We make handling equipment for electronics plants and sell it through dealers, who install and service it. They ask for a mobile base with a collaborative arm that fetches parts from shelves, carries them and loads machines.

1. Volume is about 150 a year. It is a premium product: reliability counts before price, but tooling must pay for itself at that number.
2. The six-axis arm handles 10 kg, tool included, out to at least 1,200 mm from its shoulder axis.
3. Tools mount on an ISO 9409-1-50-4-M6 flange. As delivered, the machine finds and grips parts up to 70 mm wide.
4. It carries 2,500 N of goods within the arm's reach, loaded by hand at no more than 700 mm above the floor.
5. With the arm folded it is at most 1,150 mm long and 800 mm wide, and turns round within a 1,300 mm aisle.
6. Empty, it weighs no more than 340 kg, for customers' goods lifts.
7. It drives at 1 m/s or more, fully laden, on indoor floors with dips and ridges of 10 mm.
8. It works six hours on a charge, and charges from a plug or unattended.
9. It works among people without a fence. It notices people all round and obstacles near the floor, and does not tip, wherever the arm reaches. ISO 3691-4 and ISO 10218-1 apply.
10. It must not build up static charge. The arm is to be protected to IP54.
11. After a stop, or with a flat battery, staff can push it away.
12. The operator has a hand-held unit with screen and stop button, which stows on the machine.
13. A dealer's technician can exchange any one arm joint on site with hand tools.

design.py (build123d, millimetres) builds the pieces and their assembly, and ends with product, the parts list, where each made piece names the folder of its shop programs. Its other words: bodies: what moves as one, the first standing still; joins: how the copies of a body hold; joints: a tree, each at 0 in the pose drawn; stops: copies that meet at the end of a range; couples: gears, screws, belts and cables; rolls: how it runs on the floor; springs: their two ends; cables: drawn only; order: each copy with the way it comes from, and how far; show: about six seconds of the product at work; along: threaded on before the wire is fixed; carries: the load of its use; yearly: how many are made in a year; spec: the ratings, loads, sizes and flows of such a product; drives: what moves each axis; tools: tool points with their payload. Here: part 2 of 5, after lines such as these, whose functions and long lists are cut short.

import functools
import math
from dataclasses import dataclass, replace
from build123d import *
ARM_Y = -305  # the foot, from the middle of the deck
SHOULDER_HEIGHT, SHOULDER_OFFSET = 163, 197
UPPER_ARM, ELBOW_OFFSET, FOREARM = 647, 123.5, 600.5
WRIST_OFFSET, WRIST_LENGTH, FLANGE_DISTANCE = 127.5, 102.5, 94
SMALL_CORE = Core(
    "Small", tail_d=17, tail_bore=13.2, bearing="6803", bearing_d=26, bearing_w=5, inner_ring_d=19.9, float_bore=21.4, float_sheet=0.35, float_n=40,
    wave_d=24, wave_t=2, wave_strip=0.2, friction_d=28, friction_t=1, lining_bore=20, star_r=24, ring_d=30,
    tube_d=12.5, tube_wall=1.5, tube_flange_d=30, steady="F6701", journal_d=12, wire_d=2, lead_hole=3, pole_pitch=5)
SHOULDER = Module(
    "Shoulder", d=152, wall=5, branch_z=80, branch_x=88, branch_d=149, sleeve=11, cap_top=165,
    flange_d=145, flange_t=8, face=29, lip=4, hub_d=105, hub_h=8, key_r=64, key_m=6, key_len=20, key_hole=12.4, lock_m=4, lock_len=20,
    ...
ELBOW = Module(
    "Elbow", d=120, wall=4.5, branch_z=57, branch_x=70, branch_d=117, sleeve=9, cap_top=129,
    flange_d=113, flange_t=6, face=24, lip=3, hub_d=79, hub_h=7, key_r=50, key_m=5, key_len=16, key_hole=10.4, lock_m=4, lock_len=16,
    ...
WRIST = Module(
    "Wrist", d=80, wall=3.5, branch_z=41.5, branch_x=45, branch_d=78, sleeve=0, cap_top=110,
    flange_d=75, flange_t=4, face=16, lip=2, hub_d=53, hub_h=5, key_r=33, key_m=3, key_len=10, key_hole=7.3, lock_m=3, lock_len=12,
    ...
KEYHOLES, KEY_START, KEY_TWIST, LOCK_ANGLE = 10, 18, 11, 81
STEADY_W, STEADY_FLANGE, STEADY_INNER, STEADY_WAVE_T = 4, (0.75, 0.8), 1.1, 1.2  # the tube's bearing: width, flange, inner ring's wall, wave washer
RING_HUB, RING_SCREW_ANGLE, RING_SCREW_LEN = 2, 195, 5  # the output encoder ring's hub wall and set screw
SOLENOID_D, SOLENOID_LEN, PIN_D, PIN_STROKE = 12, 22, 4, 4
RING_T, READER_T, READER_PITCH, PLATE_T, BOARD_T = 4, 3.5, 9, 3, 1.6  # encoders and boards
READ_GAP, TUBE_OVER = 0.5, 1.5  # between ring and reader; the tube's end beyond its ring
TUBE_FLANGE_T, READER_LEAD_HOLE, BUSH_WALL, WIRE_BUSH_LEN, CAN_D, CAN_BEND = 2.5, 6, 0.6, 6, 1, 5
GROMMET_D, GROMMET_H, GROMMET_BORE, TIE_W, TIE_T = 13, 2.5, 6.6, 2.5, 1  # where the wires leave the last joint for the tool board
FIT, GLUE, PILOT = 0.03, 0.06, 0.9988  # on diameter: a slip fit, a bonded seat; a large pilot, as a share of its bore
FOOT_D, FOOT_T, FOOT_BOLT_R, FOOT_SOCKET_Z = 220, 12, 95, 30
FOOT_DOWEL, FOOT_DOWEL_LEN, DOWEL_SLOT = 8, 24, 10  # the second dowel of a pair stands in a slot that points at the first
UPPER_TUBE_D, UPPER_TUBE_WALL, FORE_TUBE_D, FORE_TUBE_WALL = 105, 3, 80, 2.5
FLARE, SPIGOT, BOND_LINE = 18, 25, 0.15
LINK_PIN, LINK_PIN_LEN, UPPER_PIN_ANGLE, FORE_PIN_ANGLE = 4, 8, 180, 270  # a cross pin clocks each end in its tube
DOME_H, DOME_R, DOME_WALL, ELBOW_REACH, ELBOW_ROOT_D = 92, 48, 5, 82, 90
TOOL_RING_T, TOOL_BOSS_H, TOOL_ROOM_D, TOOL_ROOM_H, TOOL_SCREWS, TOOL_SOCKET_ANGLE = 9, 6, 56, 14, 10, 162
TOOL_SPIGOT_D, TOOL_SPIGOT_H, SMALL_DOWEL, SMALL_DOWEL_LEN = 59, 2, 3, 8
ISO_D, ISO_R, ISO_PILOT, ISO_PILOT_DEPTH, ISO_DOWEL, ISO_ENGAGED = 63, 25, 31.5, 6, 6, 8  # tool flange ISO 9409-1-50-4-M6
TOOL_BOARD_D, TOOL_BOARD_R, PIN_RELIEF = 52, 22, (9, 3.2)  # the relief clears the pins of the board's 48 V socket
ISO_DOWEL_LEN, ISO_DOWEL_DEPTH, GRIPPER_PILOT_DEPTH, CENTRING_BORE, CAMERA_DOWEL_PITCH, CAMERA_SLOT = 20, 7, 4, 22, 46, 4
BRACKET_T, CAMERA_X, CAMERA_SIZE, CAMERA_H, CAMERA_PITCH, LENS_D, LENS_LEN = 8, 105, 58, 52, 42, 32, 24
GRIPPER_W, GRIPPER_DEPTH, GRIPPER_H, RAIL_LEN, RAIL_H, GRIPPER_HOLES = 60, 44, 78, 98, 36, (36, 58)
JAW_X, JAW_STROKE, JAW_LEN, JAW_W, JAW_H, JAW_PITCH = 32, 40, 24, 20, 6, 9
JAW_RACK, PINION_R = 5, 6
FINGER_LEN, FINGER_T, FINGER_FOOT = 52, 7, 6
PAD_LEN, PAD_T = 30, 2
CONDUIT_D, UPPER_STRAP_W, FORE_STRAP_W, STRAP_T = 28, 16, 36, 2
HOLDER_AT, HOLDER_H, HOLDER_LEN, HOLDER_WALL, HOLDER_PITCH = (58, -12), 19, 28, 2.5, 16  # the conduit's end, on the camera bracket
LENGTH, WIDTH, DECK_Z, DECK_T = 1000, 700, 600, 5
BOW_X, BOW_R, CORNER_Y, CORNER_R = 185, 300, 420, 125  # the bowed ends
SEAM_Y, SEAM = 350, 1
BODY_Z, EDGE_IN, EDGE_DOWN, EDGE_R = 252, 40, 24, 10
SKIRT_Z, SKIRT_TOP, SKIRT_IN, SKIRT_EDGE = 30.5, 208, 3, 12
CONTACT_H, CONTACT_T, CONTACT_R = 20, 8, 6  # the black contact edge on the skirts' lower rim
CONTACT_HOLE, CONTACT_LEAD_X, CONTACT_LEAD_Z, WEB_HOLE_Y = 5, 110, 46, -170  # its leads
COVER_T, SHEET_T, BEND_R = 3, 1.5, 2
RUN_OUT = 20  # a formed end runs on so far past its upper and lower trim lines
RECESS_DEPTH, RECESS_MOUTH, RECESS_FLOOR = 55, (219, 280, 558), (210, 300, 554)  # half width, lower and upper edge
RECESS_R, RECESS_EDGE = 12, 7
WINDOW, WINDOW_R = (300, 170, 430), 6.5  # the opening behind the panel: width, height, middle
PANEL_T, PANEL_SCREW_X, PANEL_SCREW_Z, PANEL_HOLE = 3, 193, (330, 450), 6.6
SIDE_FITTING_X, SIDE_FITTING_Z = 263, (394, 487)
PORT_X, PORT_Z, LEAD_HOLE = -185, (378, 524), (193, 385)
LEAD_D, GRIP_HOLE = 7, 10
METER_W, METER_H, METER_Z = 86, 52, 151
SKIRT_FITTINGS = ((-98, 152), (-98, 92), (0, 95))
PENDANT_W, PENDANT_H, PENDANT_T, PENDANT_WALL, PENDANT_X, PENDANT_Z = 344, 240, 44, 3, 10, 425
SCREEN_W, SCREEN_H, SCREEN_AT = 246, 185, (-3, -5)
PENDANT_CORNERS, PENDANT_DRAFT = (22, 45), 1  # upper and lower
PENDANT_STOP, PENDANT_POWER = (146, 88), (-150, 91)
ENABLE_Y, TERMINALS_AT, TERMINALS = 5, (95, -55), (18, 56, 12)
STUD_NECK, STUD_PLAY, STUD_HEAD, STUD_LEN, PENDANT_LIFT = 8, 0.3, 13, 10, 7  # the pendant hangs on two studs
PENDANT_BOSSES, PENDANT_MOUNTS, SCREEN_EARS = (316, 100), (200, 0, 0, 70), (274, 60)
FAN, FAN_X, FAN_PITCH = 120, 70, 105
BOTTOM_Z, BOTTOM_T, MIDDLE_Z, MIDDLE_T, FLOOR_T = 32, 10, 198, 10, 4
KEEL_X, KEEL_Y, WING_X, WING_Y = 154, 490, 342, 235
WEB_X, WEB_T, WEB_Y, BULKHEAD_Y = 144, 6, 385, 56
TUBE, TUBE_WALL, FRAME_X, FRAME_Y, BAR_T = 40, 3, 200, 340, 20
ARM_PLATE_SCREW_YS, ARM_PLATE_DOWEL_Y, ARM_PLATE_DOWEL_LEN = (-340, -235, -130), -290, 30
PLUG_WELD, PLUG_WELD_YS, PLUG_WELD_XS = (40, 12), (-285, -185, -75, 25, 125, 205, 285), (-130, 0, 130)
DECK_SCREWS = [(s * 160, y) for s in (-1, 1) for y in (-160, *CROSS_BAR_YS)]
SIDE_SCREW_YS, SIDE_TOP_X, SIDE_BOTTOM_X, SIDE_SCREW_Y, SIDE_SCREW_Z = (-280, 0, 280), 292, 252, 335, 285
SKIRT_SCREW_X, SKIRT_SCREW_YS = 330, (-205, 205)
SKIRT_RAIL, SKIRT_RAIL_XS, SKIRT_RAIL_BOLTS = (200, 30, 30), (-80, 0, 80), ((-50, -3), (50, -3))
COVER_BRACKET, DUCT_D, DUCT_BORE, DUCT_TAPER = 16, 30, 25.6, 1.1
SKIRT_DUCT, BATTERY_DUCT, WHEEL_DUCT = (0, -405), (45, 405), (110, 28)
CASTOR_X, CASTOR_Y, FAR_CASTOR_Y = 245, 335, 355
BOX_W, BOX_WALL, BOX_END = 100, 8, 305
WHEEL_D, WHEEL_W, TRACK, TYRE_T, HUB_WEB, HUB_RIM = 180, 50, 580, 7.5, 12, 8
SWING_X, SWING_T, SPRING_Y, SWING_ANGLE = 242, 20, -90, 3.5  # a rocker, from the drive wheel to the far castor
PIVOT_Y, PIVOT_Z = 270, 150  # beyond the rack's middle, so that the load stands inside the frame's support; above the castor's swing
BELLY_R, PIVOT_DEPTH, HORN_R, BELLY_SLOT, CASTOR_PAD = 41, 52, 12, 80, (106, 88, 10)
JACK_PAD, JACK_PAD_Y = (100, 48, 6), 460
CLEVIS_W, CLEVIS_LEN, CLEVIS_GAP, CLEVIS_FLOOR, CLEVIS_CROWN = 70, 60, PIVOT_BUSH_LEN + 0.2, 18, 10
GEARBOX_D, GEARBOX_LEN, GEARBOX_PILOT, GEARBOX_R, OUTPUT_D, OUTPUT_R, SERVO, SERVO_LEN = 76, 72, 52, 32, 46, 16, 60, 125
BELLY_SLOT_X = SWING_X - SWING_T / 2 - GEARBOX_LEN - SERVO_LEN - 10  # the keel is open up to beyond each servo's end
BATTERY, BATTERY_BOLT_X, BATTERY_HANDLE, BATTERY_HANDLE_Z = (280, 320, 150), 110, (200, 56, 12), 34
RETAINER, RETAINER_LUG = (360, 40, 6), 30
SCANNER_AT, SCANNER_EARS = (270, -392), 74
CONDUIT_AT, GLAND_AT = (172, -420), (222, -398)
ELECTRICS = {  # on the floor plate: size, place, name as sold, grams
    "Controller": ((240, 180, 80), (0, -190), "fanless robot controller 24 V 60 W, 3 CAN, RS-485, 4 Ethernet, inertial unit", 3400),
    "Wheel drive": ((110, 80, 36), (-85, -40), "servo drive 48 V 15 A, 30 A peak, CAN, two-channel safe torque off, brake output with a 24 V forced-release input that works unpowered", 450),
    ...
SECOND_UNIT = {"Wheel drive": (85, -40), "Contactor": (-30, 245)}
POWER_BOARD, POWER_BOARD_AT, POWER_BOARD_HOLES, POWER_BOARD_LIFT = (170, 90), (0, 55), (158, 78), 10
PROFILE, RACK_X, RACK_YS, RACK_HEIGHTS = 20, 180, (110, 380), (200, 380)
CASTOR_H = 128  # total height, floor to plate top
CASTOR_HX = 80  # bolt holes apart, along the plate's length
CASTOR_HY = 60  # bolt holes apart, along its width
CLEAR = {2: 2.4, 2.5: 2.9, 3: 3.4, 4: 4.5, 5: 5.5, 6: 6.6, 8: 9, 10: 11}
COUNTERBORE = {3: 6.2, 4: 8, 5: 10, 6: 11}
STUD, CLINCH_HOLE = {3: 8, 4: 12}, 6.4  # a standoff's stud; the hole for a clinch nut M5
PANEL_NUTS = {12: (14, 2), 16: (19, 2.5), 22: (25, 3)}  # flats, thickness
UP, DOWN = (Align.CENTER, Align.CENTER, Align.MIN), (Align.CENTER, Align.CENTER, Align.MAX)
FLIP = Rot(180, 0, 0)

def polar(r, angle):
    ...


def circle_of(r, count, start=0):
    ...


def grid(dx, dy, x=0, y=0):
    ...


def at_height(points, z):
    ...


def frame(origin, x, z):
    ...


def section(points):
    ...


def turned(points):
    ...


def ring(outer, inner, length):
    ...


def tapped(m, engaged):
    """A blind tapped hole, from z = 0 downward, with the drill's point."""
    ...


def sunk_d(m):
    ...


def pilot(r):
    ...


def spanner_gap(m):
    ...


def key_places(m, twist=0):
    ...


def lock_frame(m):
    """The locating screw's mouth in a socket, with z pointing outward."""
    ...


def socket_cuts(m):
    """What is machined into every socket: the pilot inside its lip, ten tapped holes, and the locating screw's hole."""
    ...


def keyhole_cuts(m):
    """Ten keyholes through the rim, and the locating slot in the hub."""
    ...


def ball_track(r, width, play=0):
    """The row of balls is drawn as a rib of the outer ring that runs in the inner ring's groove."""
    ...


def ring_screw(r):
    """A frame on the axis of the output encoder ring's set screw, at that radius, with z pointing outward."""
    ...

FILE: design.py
def output_encoder_ring(core):
    """It is pushed onto a feeler of the read gap that lies on the reader, and locked there by its set screw."""
    with BuildPart() as part:
        add(ring(core.ring_d, core.journal_d, RING_T))
        add(ring(core.journal_d + 2 * RING_HUB, core.journal_d, RING_T + READ_GAP + READER_T - STEADY_FLANGE[1] - STEADY_WAVE_T))
        with Locations(ring_screw(core.ring_d / 2)):
            Hole(2.5 / 2, core.ring_d / 2)
    return part.part


def encoder_reader(core, hole):
    with BuildPart() as part:
        with BuildSketch():
            with Locations((core.ring_d / 2 + 1.5, 0)):
                RectangleRounded(11, 16, 1)
            with Locations(*grid(0, READER_PITCH, core.ring_d / 2 + 4)):
                Circle(hole / 2, mode=Mode.SUBTRACT)
        extrude(amount=READER_T)
    return part.part


def steady_inner(core):
    return turned([(core.journal_d / 2, 0), (core.journal_d / 2, STEADY_W), *ball_track(core.journal_d / 2 + STEADY_INNER, STEADY_W)])


def steady_outer(core):
    bore, r, (proud, t) = core.journal_d / 2 + STEADY_INNER + 0.1, core.steady_d / 2, STEADY_FLANGE
    return turned([(r + proud, 0), (r + proud, t), (r, t), (r, STEADY_W, 0.2), *ball_track(bore, STEADY_W, 0.02)])


def lead_bush(d, length):
    """It lines a hole of that size, with its flange on z = 0."""
    r, bore = (d - GLUE) / 2, d / 2 - BUSH_WALL
    return turned([(bore, -length), (r, -length, 0.2), (r, 0), (r + 0.8, 0), (r + 0.8, 0.5), (bore, 0.5)])


def make_wire_grommet():
    """A dome on the tube's mouth, with a neck that a cable tie closes on the wires."""
    r, bore, top = (SMALL_CORE.tube_bore - GLUE) / 2, GROMMET_BORE / 2, GROMMET_H + TIE_W
    with BuildPart() as part:
        revolve(section([(r - BUSH_WALL, -WIRE_BUSH_LEN), (r, -WIRE_BUSH_LEN, 0.2), (r, 0), (GROMMET_D / 2, 0), (GROMMET_D / 2, GROMMET_H), (bore + BUSH_WALL, GROMMET_H),
                         (bore + BUSH_WALL, top), (bore, top), (bore, 0)]), Axis.Z)
        fillet(part.edges().filter_by(GeomType.CIRCLE).group_by(SortBy.RADIUS)[-1].sort_by(Axis.Z)[-1], GROMMET_H - 0.2)
    return part.part


def make_cable_tie():
    bore = GROMMET_BORE + 2 * BUSH_WALL
    with BuildPart() as part:
        with BuildSketch():
            Circle(bore / 2 + TIE_T)
            with Locations((-bore / 2 - 2.2, 0)):  # its head
                RectangleRounded(4, 4.5, 0.5)
            Circle(bore / 2, mode=Mode.SUBTRACT)
        extrude(amount=TIE_W)
    return part.part


def make_brake_solenoid():
    """Its nose is at z = 0, and the pin comes out along +z."""
    r, pin = SOLENOID_D / 2, PIN_D / 2 + 0.05
    return turned([(0, -SOLENOID_LEN), (r, -SOLENOID_LEN, 0.5), (r, 0, 0.5), (pin, 0), (pin, -4), (3.1, -4), (3.1, -16), (0, -16)])


def make_brake_pin():
    return turned([(0, -16), (3, -16), (3, -4 - PIN_STROKE), (PIN_D / 2, -4 - PIN_STROKE), (PIN_D / 2, 0.4, 0.4), (0, 0.4)])


# ---- Foot, links and elbow
FOOT_DOWEL_PLACES = grid(0, 2 * FOOT_BOLT_R)


def foot_face():
    return SHOULDER_HEIGHT - SHOULDER.branch_z - SHOULDER.face


def foot_socket():
    return Pos(0, 0, foot_face()) * FLIP


def foot_plug_frame():
    return frame((SHOULDER.branch_d / 2 - 2, 0, FOOT_SOCKET_Z), (0, 1, 0), (1, 0, 0))


def foot_section():
    m, top = SHOULDER, foot_face() + SHOULDER.lip
    r, bore = m.branch_d / 2, m.hub_d / 2 + 1.5
    return [(bore, 0, 0.5), (FOOT_D / 2, 0, 0.5), (FOOT_D / 2, FOOT_T, 2), (r + 4, FOOT_T), (r, FOOT_T + 4), (r, top), (m.flange_d / 2, top, 0.4),
            (m.flange_d / 2, foot_face()), (bore, foot_face(), 0.5)]


def make_foot():
    with BuildPart() as part:
        revolve(section(foot_section()), Axis.Z)
        with Locations(foot_socket()):
            add(socket_cuts(SHOULDER), mode=Mode.SUBTRACT)
        with Locations(*circle_of(FOOT_BOLT_R, 4, 45)):
            Hole(CLEAR[10] / 2)
        with Locations(FOOT_DOWEL_PLACES[0]):
            Hole((FOOT_DOWEL + FIT) / 2)
        with BuildSketch():
            with Locations(FOOT_DOWEL_PLACES[1]):
                SlotOverall(DOWEL_SLOT, FOOT_DOWEL + FIT, rotation=90)
        extrude(amount=FOOT_T, mode=Mode.SUBTRACT)
        with Locations(foot_plug_frame()):  # spot face and M16 x 1.5 for the socket
            Cylinder(12, 5, align=UP, mode=Mode.SUBTRACT)
            Cylinder(8, 30, align=DOWN, mode=Mode.SUBTRACT)
    return part.part


def link_shoulder(m):
    """From a link end's face to where its tube begins."""
    return m.flange_t + spanner_gap(m) + FLARE


def link_end_section(m, tube_d, tube_wall):
    rim, neck, gap = pilot(m.flange_d / 2), m.key_r - m.key_hole / 2 - 0.6, -m.flange_t - spanner_gap(m)
    collar, tube, spigot, end = max(m.branch_d, tube_d) / 2, tube_d / 2, tube_d / 2 - tube_wall - BOND_LINE, -link_shoulder(m)
    bore = min(m.hub_d / 2 - 6, spigot - 4)
    flare = [(tube + (collar - tube) * f, end + (FLARE - 4) * g) for f, g in ((0.1, 0.3), (0.3, 0.55), (0.6, 0.8), (1, 1)) if collar > tube]
    opening = [(bore, gap - 3), (spigot - 4, end)] if bore < spigot - 4 else []
    return [(spigot - 4, end - SPIGOT, 0.5), (spigot, end - SPIGOT, 1), (spigot, end), (tube, end), *flare, (collar, gap, 0.3), (neck, gap), (neck, -m.flange_t),
            (rim, -m.flange_t), (rim, 0, 0.4), (m.hub_d / 2, 0), (m.hub_d / 2, m.hub_h, 0.5), (bore, m.hub_h, 1), *opening]


def link_pin(m, tube_d, angle):
    """The cross pin's mouth on the tube's skin, with z pointing outward."""
    return Rot(0, 0, angle) * frame((tube_d / 2, 0, -link_shoulder(m) - SPIGOT / 2), (0, 0, 1), (1, 0, 0))


def link_end(m, tube_d, tube_wall, pin_angle):
    with BuildPart() as part:
        revolve(section(link_end_section(m, tube_d, tube_wall)), Axis.Z)
        add(keyhole_cuts(m), mode=Mode.SUBTRACT)
        with Locations(link_pin(m, tube_d, pin_angle)):
            Hole(LINK_PIN / 2, 2 * LINK_PIN_LEN)
    return part.part


def tube_pins(d, length, angle):
    """Both cross pins lie in one line along the tube, so that the two ends' axes are parallel."""
    return [Rot(0, 0, -angle) * frame((d / 2, 0, z), (0, 0, 1), (1, 0, 0)) for z in (SPIGOT / 2, length - SPIGOT / 2)]


def link_tube(d, wall, length, pin_angle):
    """Precision drawn, bore within 0.1."""
    with BuildPart() as part:
        add(ring(d, d - 2 * wall, length))
        with Locations(*tube_pins(d, length, pin_angle)):
            Hole((LINK_PIN + FIT) / 2, 2 * wall)
    return part.part


UPPER_TUBE_LEN = UPPER_ARM - SHOULDER.branch_x - link_shoulder(SHOULDER) - ELBOW.branch_x - link_shoulder(ELBOW)
FORE_TUBE_LEN = FOREARM - ELBOW_REACH - WRIST.branch_x - 2 * link_shoulder(WRIST)
FOREARM_Z = ELBOW_OFFSET - ELBOW.branch_z - ELBOW.face  # from the elbow casting's face to the forearm's axis


def make_upper_arm_root():
    return link_end(SHOULDER, UPPER_TUBE_D, UPPER_TUBE_WALL, UPPER_PIN_ANGLE)


def make_upper_arm_head():
    return link_end(ELBOW, UPPER_TUBE_D, UPPER_TUBE_WALL, UPPER_PIN_ANGLE)


def make_forearm_end():
    return link_end(WRIST, FORE_TUBE_D, FORE_TUBE_WALL, FORE_PIN_ANGLE)


def make_upper_arm_tube():
    return link_tube(UPPER_TUBE_D, UPPER_TUBE_WALL, UPPER_TUBE_LEN, UPPER_PIN_ANGLE)


def make_forearm_tube():
    return link_tube(FORE_TUBE_D, FORE_TUBE_WALL, FORE_TUBE_LEN, FORE_PIN_ANGLE)


def elbow_socket():
    return frame((ELBOW_REACH, 0, FOREARM_Z), (0, 0, 1), (-1, 0, 0))


def dome(r, z0, z1, round_r):
    with BuildPart() as part:
        with Locations((0, 0, z0)):
            Cylinder(r, z1 - z0, rotation=(0, 0, 180), align=UP)
        fillet(part.faces().sort_by(Axis.Z)[-1].edges(), round_r)
    return part.part


def elbow_skin(stock=0):
    neck = WRIST.branch_d / 2
    with BuildPart() as skin:
        add(dome(ELBOW.branch_d / 2, -ELBOW.lip - stock, DOME_H, DOME_R))
        with Locations(elbow_socket() * Rot(0, 0, 180)):
            add(turned([(0, -WRIST.lip - stock), (neck, -WRIST.lip - stock), (neck, 8), (ELBOW_ROOT_D / 2, 50), (ELBOW_ROOT_D / 2, ELBOW_REACH), (0, ELBOW_REACH)]))
    return skin.part


def elbow_room(out=0):
    with BuildPart() as room:
        add(dome(ELBOW.branch_d / 2 - DOME_WALL, 18, DOME_H - DOME_WALL, DOME_R - DOME_WALL))
        with Locations((0, 0, -ELBOW.lip - out)):
            Cylinder(ELBOW.hub_d / 2 + 1.5, 20 + ELBOW.lip + out, rotation=(0, 0, 180), align=UP)
        with Locations(elbow_socket() * Pos(0, 0, -WRIST.lip - out)):
            Cylinder(WRIST.hub_d / 2 + 1.5, ELBOW_REACH + out, rotation=(0, 0, 180), align=UP)
    return room.part


def make_elbow_casting():
    with BuildPart() as part:
        add(elbow_skin())
        add(elbow_room(1), mode=Mode.SUBTRACT)
        add(socket_cuts(ELBOW), mode=Mode.SUBTRACT)
        with Locations(elbow_socket()):
            add(socket_cuts(WRIST), mode=Mode.SUBTRACT)
    return part.part


def strap(tube_d, at, width):
    """A hook-and-loop strap round a link, with a loop for the conduit."""
    with BuildPart() as part:
        with BuildSketch():
            Circle(tube_d / 2 + STRAP_T)
            with Locations(at[:2]):
                Circle(CONDUIT_D / 2 + STRAP_T + 0.5)
            SlotCenterPoint((at[0] * 0.7, at[1] * 0.7), (at[0] * 0.8, at[1] * 0.8), 16)
            Circle(tube_d / 2, mode=Mode.SUBTRACT)
            with Locations(at[:2]):
                Circle(CONDUIT_D / 2 + 0.5, mode=Mode.SUBTRACT)
        extrude(amount=width / 2, both=True)
    return part.part


# ---- Tool end, camera and gripper; z runs from the last keyhole flange toward the fingers
TOOL_FACE = FLANGE_DISTANCE - WRIST.branch_z - WRIST.face
TOOL_FLOOR = TOOL_RING_T + TOOL_ROOM_H
TOOL_SCREW_PLACES = circle_of(WRIST.key_r, TOOL_SCREWS)
TOOL_DOWEL_PLACE, SMALL_DOWEL_DEPTH = polar(WRIST.key_r + 1, KEY_START / 2), SMALL_DOWEL_LEN / 2 + 0.5
TOOL_BOARD_PLACES = circle_of(TOOL_BOARD_R, 2, 90)
ISO_PLACES, CAMERA_DOWELS, HOLDER_SCREWS = circle_of(ISO_R, 4, 45), grid(CAMERA_DOWEL_PITCH, 0), grid(0, HOLDER_PITCH)
BRACKET_TAPS = grid(*GRIPPER_HOLES) + grid(0, HOLDER_PITCH, *HOLDER_AT)
TOOL_SOCKET = Rot(0, 0, TOOL_SOCKET_ANGLE) * frame((WRIST.branch_d / 2 - 1, 0, TOOL_RING_T + 6), (0, 1, 0), (1, 0, 0))


def tool_ring_section():
    m, bore, spigot, top = WRIST, TOOL_ROOM_D / 2, (TOOL_SPIGOT_D - FIT) / 2, TOOL_RING_T + TOOL_SPIGOT_H
    return [(bore, 0, 0.3), (m.flange_d / 2, 0), (m.flange_d / 2, -m.lip, 0.4), (m.branch_d / 2, -m.lip), (m.branch_d / 2, TOOL_RING_T, 0.3),
            (spigot, TOOL_RING_T), (spigot, top, 0.4), (bore, top, 0.3)]


def make_tool_ring():
    with BuildPart() as part:
        revolve(section(tool_ring_section()), Axis.Z)
        with Locations(*key_places(WRIST)):
            Hole(WRIST.key_m / 2)
        with Locations(*TOOL_SCREW_PLACES):
            Hole(CLEAR[3] / 2)
        with Locations(*[Pos(*p) * FLIP for p in TOOL_SCREW_PLACES]):
            CounterSinkHole(CLEAR[3] / 2, sunk_d(3) / 2, 3, 90)
        with Locations(lock_frame(WRIST)):
            Hole(WRIST.lock_m / 2, 13)
        with Locations(TOOL_DOWEL_PLACE):
            Hole((SMALL_DOWEL + FIT) / 2)
    return part.part


def tool_flange_section():
    r, room, shoulder, seat, recess = WRIST.branch_d / 2, TOOL_ROOM_D / 2, TOOL_FACE - TOOL_BOSS_H, TOOL_RING_T + TOOL_SPIGOT_H + 0.3, TOOL_FACE - ISO_PILOT_DEPTH
    return [(0, TOOL_FLOOR + 2), (TOOL_BOARD_R - 3, TOOL_FLOOR + 2), (TOOL_BOARD_R - 3, TOOL_FLOOR), (room, TOOL_FLOOR), (room, seat), (TOOL_SPIGOT_D / 2, seat),
            (TOOL_SPIGOT_D / 2, TOOL_RING_T, 0.3), (r, TOOL_RING_T, 0.3), (r, shoulder, 1.5), (ISO_D / 2, shoulder), (ISO_D / 2, TOOL_FACE, 0.5),
            (ISO_PILOT / 2, TOOL_FACE, 0.5), (ISO_PILOT / 2, recess), (0, recess)]


def make_tool_flange():
    with BuildPart() as part:
        revolve(section(tool_flange_section()), Axis.Z)
        with Locations(*at_height(ISO_PLACES, TOOL_FACE)):
            add(tapped(6, ISO_ENGAGED), mode=Mode.SUBTRACT)
        with Locations((ISO_R, 0, TOOL_FACE)):
            Hole(ISO_DOWEL / 2, ISO_DOWEL_DEPTH)
        with Locations(Pos(*TOOL_DOWEL_PLACE, TOOL_RING_T) * FLIP):
            Hole(SMALL_DOWEL / 2, SMALL_DOWEL_DEPTH)
        with Locations(*[Pos(*p, TOOL_RING_T) * FLIP for p in TOOL_SCREW_PLACES]):
            add(tapped(3, 16 - TOOL_RING_T), mode=Mode.SUBTRACT)
        with Locations(*[Pos(*p, TOOL_FLOOR) * FLIP for p in TOOL_BOARD_PLACES]):
            add(tapped(2.5, 6 - BOARD_T), mode=Mode.SUBTRACT)
        with Locations(Pos(TOOL_BOARD_R, 0, TOOL_FLOOR) * FLIP):
            Hole(PIN_RELIEF[0] / 2, PIN_RELIEF[1])
        with Locations(TOOL_SOCKET):  # spot face and M8 x 1 for the socket
            Cylinder(5.25, 3, align=UP, mode=Mode.SUBTRACT)
            Cylinder(4, 13, align=DOWN, mode=Mode.SUBTRACT)
    return part.part


def make_tool_board():
    with BuildPart() as part:
        with BuildSketch():
            Circle(TOOL_BOARD_D / 2)
            with Locations(*TOOL_BOARD_PLACES):
                Circle(1.35, mode=Mode.SUBTRACT)
        extrude(amount=BOARD_T)
    return part.part


def make_camera_bracket():
    with BuildPart() as part:
        with BuildSketch():
            Circle(WRIST.d / 2)
            with Locations(((CAMERA_X + CAMERA_SIZE / 2) / 2, 0)):
                RectangleRounded(CAMERA_X + CAMERA_SIZE / 2, CAMERA_SIZE, 8)
            with Locations((CAMERA_X, 0)):
                Circle(LENS_D / 2 + 1, mode=Mode.SUBTRACT)
            with Locations(*grid(CAMERA_PITCH, CAMERA_PITCH, CAMERA_X)):
                Circle(CLEAR[4] / 2, mode=Mode.SUBTRACT)
            with Locations(*BRACKET_TAPS):
                Circle(4 / 2, mode=Mode.SUBTRACT)  # M4
            Circle(ISO_PILOT / 2, mode=Mode.SUBTRACT)
            with Locations((ISO_R, 0)):
                Circle((ISO_DOWEL + FIT) / 2, mode=Mode.SUBTRACT)
            with Locations(*grid(CAMERA_DOWEL_PITCH, 0, CAMERA_X)):
                Circle(SMALL_DOWEL / 2, mode=Mode.SUBTRACT)
        extrude(amount=BRACKET_T)
        with Locations(*at_height(ISO_PLACES, BRACKET_T)):
            CounterSinkHole(CLEAR[6] / 2, sunk_d(6) / 2, counter_sink_angle=90)
    return part.part


def centring_ring_section():
    r, bore, top = (ISO_PILOT - FIT) / 2, CENTRING_BORE / 2, ISO_PILOT_DEPTH + BRACKET_T + GRIPPER_PILOT_DEPTH - 0.2
    return [(bore, 0), (r, 0, 0.8), (r, top, 0.8), (bore, top)]


def make_centring_ring():
    """It stands in the flange's recess, and centres bracket and gripper."""
    return turned(centring_ring_section())


def make_conduit_holder():
    """An open clip; the conduit runs along y, and its corrugations are left off."""
    r = CONDUIT_D / 2 + 0.2
    with BuildPart() as part:
        with BuildSketch(Plane.XZ):
            with Locations((0, HOLDER_H)):
                Circle(r + HOLDER_WALL)
            Rectangle(CONDUIT_D - 4, HOLDER_H, align=(Align.CENTER, Align.MIN))
            with Locations((0, HOLDER_H)):
                Circle(r, mode=Mode.SUBTRACT)
                Rectangle(CONDUIT_D - 5, CONDUIT_D, align=(Align.CENTER, Align.MIN), mode=Mode.SUBTRACT)
        extrude(amount=HOLDER_LEN / 2, both=True)
        with Locations(*at_height(HOLDER_SCREWS, HOLDER_H)):
            CounterBoreHole(CLEAR[4] / 2, COUNTERBORE[4] / 2, HOLDER_H - 2)
    return part.part


def make_camera():
    with BuildPart() as part:
        Box(CAMERA_SIZE, CAMERA_SIZE, CAMERA_H, align=DOWN)
        fillet(part.edges().group_by(Axis.Z)[0] + part.edges().filter_by(Axis.Z), 12)
        Cylinder(LENS_D / 2, LENS_LEN, align=UP)
        with Locations((0, 0, LENS_LEN)):
            Hole(LENS_D / 2 - 3, 2)
        with Locations(*grid(CAMERA_PITCH, CAMERA_PITCH)):
            Hole(4 / 2, 8)
        with Locations(CAMERA_DOWELS[0]):
            Hole((SMALL_DOWEL + FIT) / 2, SMALL_DOWEL_DEPTH)
        with BuildSketch():
            with Locations(CAMERA_DOWELS[1]):
                SlotOverall(CAMERA_SLOT, SMALL_DOWEL + FIT)
        extrude(amount=-SMALL_DOWEL_DEPTH, mode=Mode.SUBTRACT)
    return part.part


def make_gripper():
    with BuildPart() as part:
        Cylinder(WRIST.branch_d / 2 - 1, 6, align=UP)
        with BuildSketch():
            RectangleRounded(GRIPPER_W, GRIPPER_DEPTH, 8)
        extrude(amount=GRIPPER_H)
        with BuildSketch(Plane.XZ):
            with Locations((0, GRIPPER_H + RAIL_H / 2)):
                RectangleRounded(RAIL_LEN, RAIL_H, 10)
        extrude(amount=GRIPPER_DEPTH / 2, both=True)
        with BuildSketch(Plane.YZ):  # the jaws' T-slot
            with Locations((0, GRIPPER_H + RAIL_H - 10)):
                Rectangle(JAW_W + 6.2, 6.2)
            with Locations((0, GRIPPER_H + RAIL_H)):
                Rectangle(JAW_W + 0.2, 20)
            with Locations((0, GRIPPER_H + RAIL_H - 15)):
                Rectangle(2 * (PINION_R + JAW_RACK) + 0.6, 2 * JAW_RACK + 0.4)
        extrude(amount=RAIL_LEN, both=True, mode=Mode.SUBTRACT)
        with Locations((0, 0, GRIPPER_H + RAIL_H)):
            Hole(4.05, RAIL_H)
        with Locations(*at_height(grid(*GRIPPER_HOLES), 6)):
            Hole(CLEAR[4] / 2, 6)
        with Locations(FLIP):
            Hole(ISO_PILOT / 2, GRIPPER_PILOT_DEPTH)
            with Locations((ISO_R, 0)):
                Hole((ISO_DOWEL + FIT) / 2, ISO_DOWEL_DEPTH)
    return part.part


def make_gripper_pinion():
    return turned([(0, 0.1 - RAIL_H), (4, 0.1 - RAIL_H), (4, -20), (PINION_R, -20), (PINION_R, -14), (0, -14)])


JAW_PLACES, FINGER_FACE = grid(0, JAW_PITCH + 1, 5), PAD_T - JAW_LEN / 2


def make_gripper_jaw():
    with BuildPart() as part:
        with Locations((0, 0, -10)):
            Box(JAW_LEN, JAW_W + 6, 6)
            Box(JAW_LEN, JAW_W, 10 + JAW_H, align=UP)
        with Locations((JAW_LEN / 2, PINION_R + 0.1, -13)):  # its rack
            Box(JAW_LEN, JAW_RACK, 1, align=(Align.MAX, Align.MIN, Align.MAX))
            with Locations((0, 0, -1)):
                Box(JAW_LEN + JAW_STROKE + 6, JAW_RACK, JAW_RACK, align=(Align.MAX, Align.MIN, Align.MAX))
        with Locations(*at_height(JAW_PLACES, JAW_H)):
            Hole(4 / 2, 9)
    return part.part


def make_finger():
    with BuildPart() as part:
        with BuildSketch(Plane.XZ):
            inner = FINGER_FACE
            Polygon((inner, 0), (JAW_LEN / 2, 0), (JAW_LEN / 2, FINGER_FOOT), (inner + FINGER_T, FINGER_FOOT), (inner + FINGER_T, FINGER_LEN - 12), (inner + 3, FINGER_LEN), (inner, FINGER_LEN), align=None)
            fillet(vertices().sort_by_distance((inner + FINGER_T, FINGER_FOOT, 0))[0], 3.5)
        extrude(amount=JAW_W / 2, both=True)
        with Locations(*at_height(JAW_PLACES, FINGER_FOOT)):
            Hole(CLEAR[4] / 2, FINGER_FOOT)
    return part.part


def make_finger_pad():
    return plate(RectangleRounded(PAD_LEN, JAW_W, 2), PAD_T)


# ---- Body
def outline(inset):
    """The body seen from above, so far inside its skin."""
    with BuildSketch() as plan:
        quarter = [(WIDTH / 2, CORNER_Y), (BOW_X, LENGTH / 2)]
        half = quarter + [(-x, y) for x, y in reversed(quarter)]
        Polygon(*half, *[(-x, -y) for x, y in half], align=None)
        fillet([v for v in plan.vertices() if abs(v.X) < BOW_X + 1], BOW_R)
        fillet([v for v in plan.vertices() if abs(v.X) > WIDTH / 2 - 1], CORNER_R)
        if inset:
            offset(amount=-inset)
    return plan.sketch


def hull(inset, z0, z1, edge_in, edge_down, edge_r, wall):
    """The solid inside a cover, wall under its skin: upright to a chamfer that meets z1 so far in. It runs on past z0 and z1."""
    slope = math.atan2(edge_down, edge_in)
    knee = z1 - edge_down - wall * (1 - math.sin(slope)) / math.cos(slope)
    with BuildPart() as part:
        with Locations((0, 0, z0 - RUN_OUT)):
            add(extrude(outline(inset + wall), knee - z0 + RUN_OUT, mode=Mode.PRIVATE))
        top = part.faces().sort_by(Axis.Z)[-1]
        extrude(top, z1 + RUN_OUT - knee, taper=90 - math.degrees(slope))
        fillet([e for e in part.edges() if abs(e.center().Z - knee) < 0.01 and e.bounding_box().size.Z < 0.01], edge_r - wall)
    return part.part


def recess(wall):
    """The pendant's recess, grown by wall."""
    slants = [math.atan2(abs(a - b), RECESS_DEPTH + 1) for a, b in zip(RECESS_MOUTH, RECESS_FLOOR)]
    side, under, over = [wall * (1 - math.sin(a)) / math.cos(a) for a in slants]
    with BuildPart() as part:
        for y, (half, low, high) in ((-LENGTH / 2 - 1, RECESS_MOUTH), (RECESS_DEPTH - LENGTH / 2, RECESS_FLOOR)):
            with BuildSketch(Plane.XZ.offset(-y - wall)):
                with Locations((0, (low - under + high + over) / 2)):
                    RectangleRounded(2 * (half + side), high + over - low + under, RECESS_R + wall)
        loft(ruled=True)
    return part.part


def cover_form(wall):
    with BuildPart() as part:
        add(hull(0, BODY_Z, DECK_Z - DECK_T, EDGE_IN, EDGE_DOWN, EDGE_R, wall))
        add(recess(wall), mode=Mode.SUBTRACT)
        fillet(part.edges(Select.NEW), RECESS_EDGE - wall)
    return part.part


def skirt_form(wall):
    return hull(SKIRT_IN, SKIRT_Z, SKIRT_TOP, SKIRT_EDGE, SKIRT_EDGE, EDGE_R, wall)


def trimmed(form, z0, z1):
    """A formed end: the sheet between its form's two faces, trimmed at the seams."""
    with BuildPart() as part:
        add(form(0))
        with Locations((0, -SEAM_Y, z0)):
            Box(2 * WIDTH, LENGTH, z1 - z0, align=(Align.CENTER, Align.MAX, Align.MIN), mode=Mode.INTERSECT)
        add(form(COVER_T), mode=Mode.SUBTRACT)
    return part.part


def facing(x, y, z):
    """A frame on the pendant end, with z pointing out of it and y up."""
    return frame((x, y, z), (1, 0, 0), (0, -1, 0))


def side_fitting_frames():
    """On the slanted faces beside the recess: lower and upper left, lower and upper right."""
    slant = math.atan2(LENGTH / 2 - CORNER_Y, WIDTH / 2 - BOW_X)
    y = (SIDE_FITTING_X - BOW_X) * math.tan(slant) - LENGTH / 2
    return [Pos(s * SIDE_FITTING_X, y, z) * Rot(0, 0, s * math.degrees(slant)) * facing(0, 0, 0) for s in (-1, 1) for z in SIDE_FITTING_Z]


RECESS_Y = RECESS_DEPTH - LENGTH / 2
PANEL_SCREWS = [(s * PANEL_SCREW_X, z) for s in (-1, 1) for z in PANEL_SCREW_Z]
COVER_HOLES = [*[(x, z, PANEL_HOLE) for x, z in PANEL_SCREWS], *[(PORT_X, z, 25) for z in PORT_Z], (*LEAD_HOLE, 14)]
SKIRT_Y = SKIRT_IN - LENGTH / 2
SKIRT_SCREWS = [(x, BOTTOM_Z + BOTTOM_T + SKIRT_RAIL[2] / 2) for x in SKIRT_RAIL_XS]


def make_end_cover():
    with BuildPart() as part:
        add(trimmed(cover_form, BODY_Z, DECK_Z - DECK_T - SEAM / 2))
        with BuildSketch(Plane.XZ.offset(-RECESS_Y)):
            with Locations((0, WINDOW[2])):
                RectangleRounded(*WINDOW[:2], WINDOW_R)
            for x, z, d in COVER_HOLES:
                with Locations((x, z)):
                    Circle(d / 2)
        extrude(amount=-COVER_T, mode=Mode.SUBTRACT)
        with Locations(*side_fitting_frames()):
            Cylinder(16.2 / 2, 4 * COVER_T, mode=Mode.SUBTRACT)
    return part.part


def make_end_skirt():
    with BuildPart() as part:
        add(trimmed(skirt_form, SKIRT_Z, SKIRT_TOP))
        with BuildSketch(Plane.XZ.offset(-SKIRT_Y)):
            with Locations((0, METER_Z)):
                RectangleRounded(METER_W, METER_H, 3.5)
            with Locations(*SKIRT_FITTINGS):
                Circle(22.3 / 2)
            with Locations(*SKIRT_SCREWS):
                Circle(PANEL_HOLE / 2)
            with Locations((CONTACT_LEAD_X, CONTACT_LEAD_Z)):
                Circle(CONTACT_HOLE / 2)
        extrude(amount=2 * COVER_T, both=True, mode=Mode.SUBTRACT)
    return part.part


def make_end_contact_edge():
    """It feels what lies under the scanners' plane. Each skirt has a length of its own, and comes off with it."""
    with BuildPart() as part:
        extrude(outline(SKIRT_IN - CONTACT_T), CONTACT_H)
        fillet(part.faces().filter_by(Axis.Z).edges(), CONTACT_R)
        extrude(outline(SKIRT_IN), CONTACT_H, mode=Mode.SUBTRACT)
        split(bisect_by=Plane.XZ.offset(SEAM_Y), keep=Keep.TOP)
    return part.part


def make_side_contact_edge():
    with BuildPart() as part:
        Box(CONTACT_T, 2 * (SEAM_Y - SEAM), CONTACT_H, align=(Align.MIN, Align.CENTER, Align.MIN))
        fillet(part.edges().filter_by(Axis.Y).group_by(Axis.X)[-1], CONTACT_R)
    return part.part


def make_skirt_rail():
    with BuildPart() as part:
        Box(*SKIRT_RAIL, align=UP)
        with Locations(*SKIRT_RAIL_BOLTS):
            Hole(CLEAR[6] / 2)
        with Locations(*[facing(x, -SKIRT_RAIL[1] / 2, SKIRT_RAIL[2] / 2) for x in SKIRT_RAIL_XS]):
            add(tapped(5, 12 - COVER_T), mode=Mode.SUBTRACT)
    return part.part

def side_panel_path():
    """The outer face of a side panel, across it: x and z of its edges and corners."""
    top = DECK_Z - DECK_T
    return [(SIDE_BOTTOM_X, BODY_Z), (WIDTH / 2, BODY_Z), (WIDTH / 2, top - EDGE_DOWN), (WIDTH / 2 - EDGE_IN, top), (SIDE_TOP_X - 12, top)]


def side_skirt_path():
    x = WIDTH / 2 - SKIRT_IN
    return [(SKIRT_SCREW_X - 8, SKIRT_Z), (x, SKIRT_Z), (x, SKIRT_TOP - SKIRT_EDGE), (x - SKIRT_EDGE + 1, SKIRT_TOP - 1)]


def folded(path):
    with BuildSketch(Plane.XZ) as sketch:
        with BuildLine():
            FilletPolyline(*path, radius=BEND_R + SHEET_T)
            offset(amount=SHEET_T, side=Side.LEFT)
        make_face()
    return sketch.sketch


SIDE_FACE_SCREWS = [frame((WIDTH / 2, y, SIDE_SCREW_Z), (0, 1, 0), (1, 0, 0)) for y in (-SIDE_SCREW_Y, SIDE_SCREW_Y)]


def make_side_panel():
    with BuildPart() as part:
        extrude(folded(side_panel_path()), SEAM_Y - SEAM, both=True)
        with Locations(*SIDE_FACE_SCREWS):
            Hole(PANEL_HOLE / 2, 2 * SHEET_T)
        with Locations(*[(SIDE_TOP_X, y, DECK_Z) for y in SIDE_SCREW_YS]):
            Hole(CLINCH_HOLE / 2, 10)
    return part.part


SKIRT_HEM_X = 336  # beside the castors the skirt's flange ends here


def make_side_skirt():
    with BuildPart() as part:
        extrude(folded(side_skirt_path()), SEAM_Y - SEAM, both=True)
        with Locations(*[(SKIRT_HEM_X, s * (WING_Y + 100), SKIRT_Z) for s in (-1, 1)]):
            Box(50, 200, 10, align=(Align.MAX, Align.CENTER, Align.CENTER), mode=Mode.SUBTRACT)
        with Locations(*[(SKIRT_SCREW_X, y, SKIRT_Z + 5) for y in SKIRT_SCREW_YS]):
            Hole(CLEAR[5] / 2, 10)
        with Locations(*[frame((WIDTH / 2 - SKIRT_IN, s * WEB_HOLE_Y, CONTACT_LEAD_Z), (0, 1, 0), (1, 0, 0)) for s in (-1, 1)]):  # for the contact edge's lead, on either side of the robot
            Hole(CONTACT_HOLE / 2, 2 * SHEET_T)
    return part.part


def plate(shape, t, holes=(), sunk=()):
    """A flat piece: its outline, holes (x, y, d), and countersunk holes (x, y, thread)."""
    with BuildPart() as part:
        with BuildSketch():
            add(shape)
            for x, y, d in holes:
                with Locations((x, y)):
                    Circle(d / 2, mode=Mode.SUBTRACT)
        extrude(amount=t)
        for x, y, m in sunk:
            with Locations((x, y, t)):
                CounterSinkHole(CLEAR[m] / 2, sunk_d(m) / 2, counter_sink_angle=90)
    return part.part


def sized(places, d):
    return [(x, y, d) for x, y in places]


def mirrored(places):
    return [(s * x, y) for s in (-1, 1) for x, y in places]


FOOT_BOLTS = [(x, y + ARM_Y) for x, y in circle_of(FOOT_BOLT_R, 4, 45)]
FOOT_DOWELS = [(x, y + ARM_Y) for x, y in FOOT_DOWEL_PLACES]
RACK_FEET = mirrored([(RACK_X, y) for y in RACK_YS])
DECK_EDGE_SCREWS = mirrored([(SIDE_TOP_X, y) for y in SIDE_SCREW_YS])
ARM_PLATE_SCREWS = mirrored([(FRAME_X, y) for y in ARM_PLATE_SCREW_YS])


def make_deck():
    with BuildPart() as part:
        add(plate(outline(EDGE_IN + 1), DECK_T, [*sized(FOOT_BOLTS, CLEAR[10]), *sized(FOOT_DOWELS, CLEAR[FOOT_DOWEL]), (*CONDUIT_AT, 25), (*GLAND_AT, 20)], sized(DECK_SCREWS + DECK_EDGE_SCREWS, 5)))
        with Locations(*[Pos(*p) * FLIP for p in RACK_FEET]):
            CounterSinkHole(CLEAR[5] / 2, sunk_d(5) / 2, counter_sink_angle=90)
    return part.part


# ---- Pendant and panels; z points out of the recess
PANEL_W, PANEL_H, PANEL_Z = 2 * RECESS_FLOOR[0] - 4, RECESS_FLOOR[2] - RECESS_FLOOR[1] - 4, (RECESS_FLOOR[1] + RECESS_FLOOR[2]) / 2
PANEL_HOLES = [(x, z - PANEL_Z, PANEL_HOLE) for x, z in PANEL_SCREWS]
PENDANT_HOLDS = [(x + PENDANT_X, y + PENDANT_Z - PANEL_Z) for x, y in grid(*PENDANT_MOUNTS)]
TERMINAL_SCREWS = grid(0, TERMINALS[1] - 12)
FAN_MIDDLES = grid(2 * FAN_X, 0, 0, WINDOW[2] - PANEL_Z)
FAN_SCREWS = [p for x, y in FAN_MIDDLES for p in grid(FAN_PITCH, FAN_PITCH, x, y)[::3]]
RELEASE_AT = (PORT_X, PORT_Z[1] - PANEL_Z)  # the wheel brakes' release switch, in the vent panel
SCREEN_T = 12


def make_pendant_panel():
    ports = [(PORT_X, z - PANEL_Z, 16.2) for z in PORT_Z]
    return plate(RectangleRounded(PANEL_W, PANEL_H, RECESS_R), PANEL_T, [*PANEL_HOLES, *ports, (LEAD_HOLE[0], LEAD_HOLE[1] - PANEL_Z, GRIP_HOLE), *sized(PENDANT_HOLDS, CLEAR[5])])


def make_vent_panel():
    with BuildSketch() as shape:
        RectangleRounded(PANEL_W, PANEL_H, RECESS_R)
        for x, y in FAN_MIDDLES:
            for row in range(-4, 5):
                with Locations((x, y + 11 * row)):
                    SlotOverall(round(2 * math.sqrt(56 ** 2 - (11 * row) ** 2)), 6, mode=Mode.SUBTRACT)
    return plate(shape.sketch, PANEL_T, [*PANEL_HOLES, *sized(FAN_SCREWS, CLEAR[4]), (*RELEASE_AT, 16.2)])


def pendant_outline(inset=0):
    with BuildSketch() as shape:
        Rectangle(PENDANT_W - 2 * inset, PENDANT_H - 2 * inset)
        for side, r in zip((1, -1), PENDANT_CORNERS):
            fillet([v for v in shape.vertices() if side * v.Y > PENDANT_H / 2 - inset - 1], r - inset)
    return shape.sketch


PENDANT_BACK_SUNK = [*[(x, -y, 4) for x, y in grid(*PENDANT_BOSSES)], *[(x + TERMINALS_AT[0], -y - TERMINALS_AT[1], 3) for x, y in TERMINAL_SCREWS]]


def make_pendant_back():
    """Seen from behind, upside down. It hangs on the studs by two keyholes."""
    with BuildSketch() as shape:
        add(mirror(pendant_outline(), Plane.XZ, mode=Mode.PRIVATE))
        for x, y in grid(*PENDANT_MOUNTS):
            SlotCenterPoint((x, PENDANT_LIFT / 2 - y), (x, STUD_PLAY / 2 - y), STUD_NECK + STUD_PLAY, mode=Mode.SUBTRACT)
            with Locations((x, PENDANT_LIFT - y)):
                Circle(STUD_HEAD / 2 + 0.25, mode=Mode.SUBTRACT)
    return plate(shape.sketch, PANEL_T, sunk=PENDANT_BACK_SUNK)


def pendant_stud_section():
    neck, head = STUD_NECK / 2, STUD_HEAD / 2
    return [(0, 0), (neck, 0), (neck, PANEL_T + 0.4), (head, PANEL_T + 0.4, 0.6), (head, STUD_LEN, 1.5), (0, STUD_LEN)]


def make_pendant_stud():
    with BuildPart() as part:
        revolve(section(pendant_stud_section()), Axis.Z)
        Hole(5 / 2)  # M5
    return part.part


def make_terminal_block():
    with BuildPart() as part:
        Box(*TERMINALS, align=UP)
        with Locations(*[Pos(*p) * FLIP for p in TERMINAL_SCREWS]):
            Hole(3 / 2, 7)
    return part.part


def pendant_form(wall):
    with BuildPart() as part:
        extrude(pendant_outline(wall), PENDANT_T - wall, taper=PENDANT_DRAFT)
        fillet(part.faces().sort_by(Axis.Z)[-1].edges(), 6 - wall)
    return part.part


def on_pendant_side(y):
    """A frame on the case's right wall, halfway up its draft."""
    return Pos(PENDANT_W / 2 - PENDANT_T / 2 * math.tan(math.radians(PENDANT_DRAFT)), y, PENDANT_T / 2) * Rot(0, 90 - PENDANT_DRAFT, 0)


PENDANT_LEAD = (PENDANT_W / 2, -66, PENDANT_T / 2)
PENDANT_SIDE_HOLES = ((on_pendant_side(PENDANT_LEAD[1]), GRIP_HOLE), (on_pendant_side(ENABLE_Y), 16.2))


def pendant_moulding():
    w, inner, ear = PENDANT_WALL, PENDANT_T - PENDANT_WALL, SCREEN_T - 2
    with BuildPart() as part:
        add(pendant_form(0))
        add(pendant_form(w), mode=Mode.SUBTRACT)
        with Locations(*grid(*PENDANT_BOSSES)):  # bosses for the inserts M4
            add(turned([(2.5, 0), (4.6, 0), (5.1, inner), (0, inner), (0, inner - 1), (1.7, inner - 1), (2.1, 9), (2.5, 9)]))
        with Locations(*at_height(grid(*SCREEN_EARS, *SCREEN_AT), inner)):
            add(turned([(1.4, 0), (1.4, -ear), (3.8, -ear), (4, 0)]))
        with BuildSketch(Plane.XY.offset(inner)):
            with Locations(SCREEN_AT):
                RectangleRounded(SCREEN_W + 0.6, SCREEN_H + 0.6, 2)
            with Locations(PENDANT_STOP, PENDANT_POWER):
                Circle(16.3 / 2)
        extrude(amount=w, mode=Mode.SUBTRACT)
    return part.part


def make_pendant_case():
    with BuildPart() as part:
        add(pendant_moulding())
        for at, d in PENDANT_SIDE_HOLES:
            with Locations(at):
                Cylinder(d / 2, 4 * PENDANT_WALL, mode=Mode.SUBTRACT)
    return part.part


def make_touch_screen():
    """Its glass stands in the case's window, above z = 0."""
    with BuildPart() as part:
        Box(SCREEN_W + 14, SCREEN_H + 14, SCREEN_T, align=DOWN)
        with BuildSketch():
            RectangleRounded(SCREEN_W, SCREEN_H, 2)
        extrude(amount=PENDANT_WALL - 0.5)
        with BuildSketch(Plane.XY.offset(-SCREEN_T)):
            with Locations(*grid(0, SCREEN_EARS[1])):
                RectangleRounded(SCREEN_EARS[0] + 10, 12, 3)
            with Locations(*grid(*SCREEN_EARS)):
                Circle(2, mode=Mode.SUBTRACT)
        extrude(amount=2)
    return part.part


def fitting(thread, bezel_d, bezel_h, head_d, head_h, depth=32):
    """A round panel unit: its bezel lies on z = 0, its threaded body below."""
    return turned([(0, -depth), (thread / 2 - 1, -depth), (thread / 2 - 1, -14), (thread / 2, -14), (thread / 2, 0), (bezel_d / 2, 0), (bezel_d / 2, bezel_h, 0.8),
                   (head_d / 2, bezel_h), (head_d / 2, bezel_h + head_h, min(head_h / 2, 3)), (0, bezel_h + head_h)])


def make_main_switch():
    with BuildPart() as part:
        add(fitting(22, 36, 5, 26, 4, 45))
        with BuildSketch():
            SlotOverall(26, 7, rotation=90)
        extrude(amount=22)
    return part.part


def stop_head(d):
    return turned([(0, 0), (6, 0), (6, 5), (d / 2, 5), (d / 2, 14, 3), (0, 14)])


def panel_nut(thread):
    with BuildPart() as part:
        with BuildSketch():
            RegularPolygon(PANEL_NUTS[thread][0] / 2, 6, major_radius=False)
            Circle(thread / 2, mode=Mode.SUBTRACT)
        extrude(amount=PANEL_NUTS[thread][1])
    return part.part


def snap_in(height):
    """A unit for the skirt's window: bezel, body, and a barb on each side."""
    with BuildPart() as part:
        with BuildSketch():
            RectangleRounded(METER_W + 6, METER_H + 6, 3)
        extrude(amount=height)
        with BuildSketch():
            RectangleRounded(METER_W - 0.4, METER_H - 0.4, 4)
        extrude(amount=-22)
        with BuildSketch(Plane.XZ):
            half, z = METER_W / 2, -COVER_T - 0.2
            Polygon((-half - 0.5, z), (-half + 0.3, z - 5), (half - 0.3, z - 5), (half + 0.5, z), align=None)
        extrude(amount=6, both=True)
    return part.part


def make_battery_meter():
    with BuildPart() as part:
        add(snap_in(3))
        with Locations((0, 0, 3)):
            Box(METER_W - 12, METER_H - 14, 1.6, mode=Mode.SUBTRACT)
    return part.part


def make_charging_plate():
    with BuildPart() as part:
        add(snap_in(3))
        with BuildSketch(Plane.XY.offset(3)):
            with Locations(*grid(0, METER_H - 22)):
                RectangleRounded(METER_W - 10, 14, 3)
        extrude(amount=3)
    return part.part


def make_fan():
    with BuildPart() as part:
        with BuildSketch():
            RectangleRounded(FAN, FAN, 6)
            Circle(FAN / 2 - 3, mode=Mode.SUBTRACT)
            Circle(21)
            with PolarLocations(FAN / 4 + 5, 7):
                Rectangle(FAN / 2 - 16, 7)
            with Locations(*grid(FAN_PITCH, FAN_PITCH)):
                Circle(4 / 2, mode=Mode.SUBTRACT)
        extrude(amount=-25)
    return part.part


def make_conduit_elbow():
    r = CONDUIT_D / 2
    with BuildPart() as part:
        revolve(section([(10, -10), (12.5, -10), (12.5, 0), (r + 3, 0), (r + 3, 38, 5), (0, 38), (0, 34), (10, 34)]), Axis.Z)
        with Locations(Pos(0, 0, 19) * Rot(0, -90, 0)):
            Cylinder(r + 2.5, 34, align=UP)
            Cylinder(r + 0.2, 34, align=UP, mode=Mode.SUBTRACT)
    return part.part


def make_cable_gland():
    with BuildPart() as part:
        with BuildSketch():
            RegularPolygon(12, 6, major_radius=False)
        extrude(amount=14)
        revolve(section([(0, -8), (10, -8), (10, 24, 3), (0, 24)]), Axis.Z)
        Hole(5.5)
    return part.part


def snap_bush(play):
    r, bore, barb = GRIP_HOLE / 2 - 0.1, (LEAD_D + play) / 2, -PANEL_T - 0.3
    return turned([(bore, barb - 3), (r - 0.4, barb - 3), (r + 0.6, barb), (r, barb), (r, 0), (r + 1.6, 0), (r + 1.6, 3, 1), (bore, 3)])


def make_arm_socket():
    return turned([(4, -14), (8, -14), (8, 0), (11.5, 0), (11.5, 4), (8, 4), (8, 16), (4, 16)])


def make_arm_plug():
    return turned([(8, 6), (14, 6, 1), (14, 24, 2), (11, 24), (11, 54), (13, 54), (13, 70, 3), (0, 70), (0, 16), (8, 16)])


def make_tool_socket():
    return turned([(0, -9), (4, -9), (4, 0), (5, 0), (5, 2), (4, 2), (4, 8), (0, 8)])


def make_tool_socket_cap():
    with BuildPart() as part:
        revolve(section([(4, 2), (6, 2, 0.5), (6, 14, 1), (0, 14), (0, 9), (4, 9)]), Axis.Z)
        with BuildSketch():  # a diamond knurl, drawn straight
            with PolarLocations(6.1, 24):
                RegularPolygon(0.45, 4)
        extrude(amount=14, mode=Mode.SUBTRACT)
    return part.part


# ---- Frame
CLEVIS_SCREWS = grid(CLEVIS_W - 15, CLEVIS_LEN - 18)
SKIRT_RAIL_Y = SKIRT_Y + COVER_T + SKIRT_RAIL[1] / 2
MIDDLE_TAPS = sized(mirrored([(SWING_X + x, PIVOT_Y + y) for x, y in CLEVIS_SCREWS]), 8)
BOTTOM_TAPS = [*sized(mirrored([(SKIRT_SCREW_X, y) for y in SKIRT_SCREW_YS]), 5), *sized([(x, s * (SKIRT_RAIL_Y + y)) for s in (-1, 1) for x, y in SKIRT_RAIL_BOLTS], 6)]
UNIT_PLACES = [(name, at) for name, (_, first, *_) in ELECTRICS.items() for at in (first, SECOND_UNIT.get(name)) if at]
SCANNER_PLACES = [SCANNER_AT, (-SCANNER_AT[0], -SCANNER_AT[1])]
END_DUCTS = [*grid(0, 2 * SKIRT_DUCT[1]), *mirrored([BATTERY_DUCT])]
DUCTS = END_DUCTS + mirrored([WHEEL_DUCT])
POWER_BOARD_SCREWS = grid(*POWER_BOARD_HOLES) + grid(0, POWER_BOARD_HOLES[1])
POWER_BOARD_SPOTS = [(x + POWER_BOARD_AT[0], y + POWER_BOARD_AT[1]) for x, y in POWER_BOARD_SCREWS]
BAY_H = MIDDLE_Z - BOTTOM_Z - BOTTOM_T
POST_H = DECK_Z - DECK_T - 2 * BAR_T - BODY_Z


def unit_ears(name, at=(0, 0)):
    return grid(ELECTRICS[name][0][0] + 14, 0, *at)


FLOOR_TAPS = [*sized([p for name, at in UNIT_PLACES for p in unit_ears(name, at)], 4), *sized([p for at in SCANNER_PLACES for p in grid(SCANNER_EARS, 0, *at)], 4),
              *sized(POWER_BOARD_SPOTS, 3)]
PLUG_WELDS = [*[Pos(*p) * Rot(0, 0, 90) for p in mirrored([(FRAME_X, y) for y in PLUG_WELD_YS])], *[Pos(x, y) for x in PLUG_WELD_XS for y in (-FRAME_Y - 6, FRAME_Y + 6)]]


def make_bottom_plate():
    with BuildSketch() as shape:
        Rectangle(2 * KEEL_X, 2 * KEEL_Y)
        Rectangle(2 * WING_X, 2 * WING_Y)
        with Locations(*grid(2 * WING_X, 0)):  # the wheels
            Rectangle(2 * (WING_X - TRACK / 2 + WHEEL_W / 2 + 6), WHEEL_D + 10, mode=Mode.SUBTRACT)
        with Locations(*grid(2 * WING_X, 0)):  # rocker, gearbox and servo dip in here
            Rectangle(2 * (WING_X - BELLY_SLOT_X), BELLY_SLOT, mode=Mode.SUBTRACT)
        fillet(shape.vertices(), 8)
    return plate(shape.sketch, BOTTOM_T, BOTTOM_TAPS)


def make_jack_pad():
    """One under each end of the keel takes a toe jack, below the skirt's edge."""
    return plate(RectangleRounded(*JACK_PAD[:2], 8), JACK_PAD[2])


def make_middle_plate():
    with BuildSketch() as shape:
        add(outline(SKIRT_IN + SKIRT_EDGE + 6))
        with Locations((0, -100)):
            RectangleRounded(2 * WEB_X - 24, 380, 20, mode=Mode.SUBTRACT)
    return plate(shape.sketch, MIDDLE_T, [*MIDDLE_TAPS, *sized(grid(2 * SWING_X, 0, 0, SPRING_Y), 12), *sized(END_DUCTS, DUCT_D + 2)])


def make_floor_plate():
    with BuildSketch() as shape:
        add(outline(8))
        with Locations(*PLUG_WELDS):  # it is slot welded to the waist's tubes from above, and ground flush
            SlotOverall(*PLUG_WELD, mode=Mode.SUBTRACT)
    return plate(shape.sketch, FLOOR_T, [*FLOOR_TAPS, *sized(SCANNER_PLACES, 56), *sized(DUCTS, DUCT_D)])


def cable_bush_section():
    r, bore, end = DUCT_D / 2 - 0.2, DUCT_BORE / 2, MIDDLE_Z - 2 - BODY_Z
    return [(bore, 2, 0.8), (bore - DUCT_TAPER, end), (r - DUCT_TAPER, end, 0.6), (r, 0), (r + 3, 0), (r + 3, 2)]


def make_cable_bush():
    """It hangs in the floor plate, and takes cables across the scanners' slot."""
    return turned(cable_bush_section())


def make_web():
    with BuildSketch() as shape:
        with Locations((0, BAY_H / 2)):
            Rectangle(2 * WEB_Y, BAY_H)
        with Locations((0, 0)):  # the wheel's motor passes here
            RectangleRounded(GEARBOX_D + 20, 2 * (WHEEL_D / 2 - BOTTOM_Z - BOTTOM_T + GEARBOX_D / 2 + 14), 25, mode=Mode.SUBTRACT)
    return plate(shape.sketch, WEB_T, [(WEB_HOLE_Y, BAY_H / 2, 70)])


def make_bulkhead():
    return plate(Rectangle(2 * WEB_X, BAY_H), WEB_T)


def box_tube(w, h, wall, length):
    with BuildPart() as part:
        with BuildSketch():
            RectangleRounded(w, h, 1.5 * wall)
            RectangleRounded(w - 2 * wall, h - 2 * wall, 0.5 * wall, mode=Mode.SUBTRACT)
        extrude(amount=length)
    return part.part


BOX_H, BOX_LEN = MIDDLE_Z - CASTOR_H, BOX_END - WEB_X - WEB_T
BOX_TAPS = grid(CASTOR_HY, CASTOR_HX, 0, CASTOR_X - WEB_X - WEB_T)  # across and along
RETAINER_Z, RETAINER_BOLT_X = CASTOR_H + BOX_H / 2, WEB_X + WEB_T + RETAINER_LUG / 2
RETAINER_BOLTS = grid(2 * RETAINER_BOLT_X, 0) + grid(2 * BATTERY_BOLT_X, 0)
BATTERY_BOLTS = [facing(x, -BATTERY[1] / 2, RETAINER_Z - BOTTOM_Z - BOTTOM_T) for x in (-BATTERY_BOLT_X, BATTERY_BOLT_X)]


def make_castor_box():
    with BuildPart() as part:
        add(box_tube(BOX_W, BOX_H, BOX_WALL, BOX_LEN))
        with Locations(*[facing(x, -BOX_H / 2, z) for x, z in BOX_TAPS]):
            Hole(8 / 2, BOX_WALL)
    return part.part


def make_retainer_lug():
    with BuildPart() as part:
        Box(RETAINER_LUG, RETAINER_LUG, RETAINER_LUG, align=UP)
        with Locations((0, 0, RETAINER_LUG)):
            add(tapped(8, 16 - RETAINER[2]), mode=Mode.SUBTRACT)
    return part.part


def make_battery_retainer():
    return plate(RectangleRounded(*RETAINER[:2], 5), RETAINER[2], sized(RETAINER_BOLTS, 10))


def make_waist_side():
    return box_tube(TUBE, TUBE, TUBE_WALL, 2 * FRAME_Y + TUBE)


def make_waist_end():
    return box_tube(TUBE, TUBE, TUBE_WALL, 2 * FRAME_X - TUBE)


POST_VENT, BRACKET_LEN = facing(0, -TUBE / 2, 20), -FRAME_Y - TUBE / 2 - RECESS_Y - COVER_T


def make_post():
    with BuildPart() as part:
        add(box_tube(TUBE, TUBE, TUBE_WALL, POST_H))
        with Locations(POST_VENT):
            Hole(5 / 2, TUBE_WALL)
    return part.part


def bracket_bar(length, engaged):
    with BuildPart() as part:
        Box(COVER_BRACKET, COVER_BRACKET, length, align=UP)
        with Locations((0, 0, length)):
            add(tapped(5, engaged), mode=Mode.SUBTRACT)
    return part.part


def make_cover_bracket():
    return bracket_bar(BRACKET_LEN, 12 - PANEL_T - COVER_T)


SIDE_BRACKET_LEN = WIDTH / 2 - SHEET_T - FRAME_X - TUBE / 2


def make_side_bracket():
    return bracket_bar(SIDE_BRACKET_LEN, 10 - SHEET_T)


RAIL_TAPS = sized([(0, y) for y in ARM_PLATE_SCREW_YS], 8)
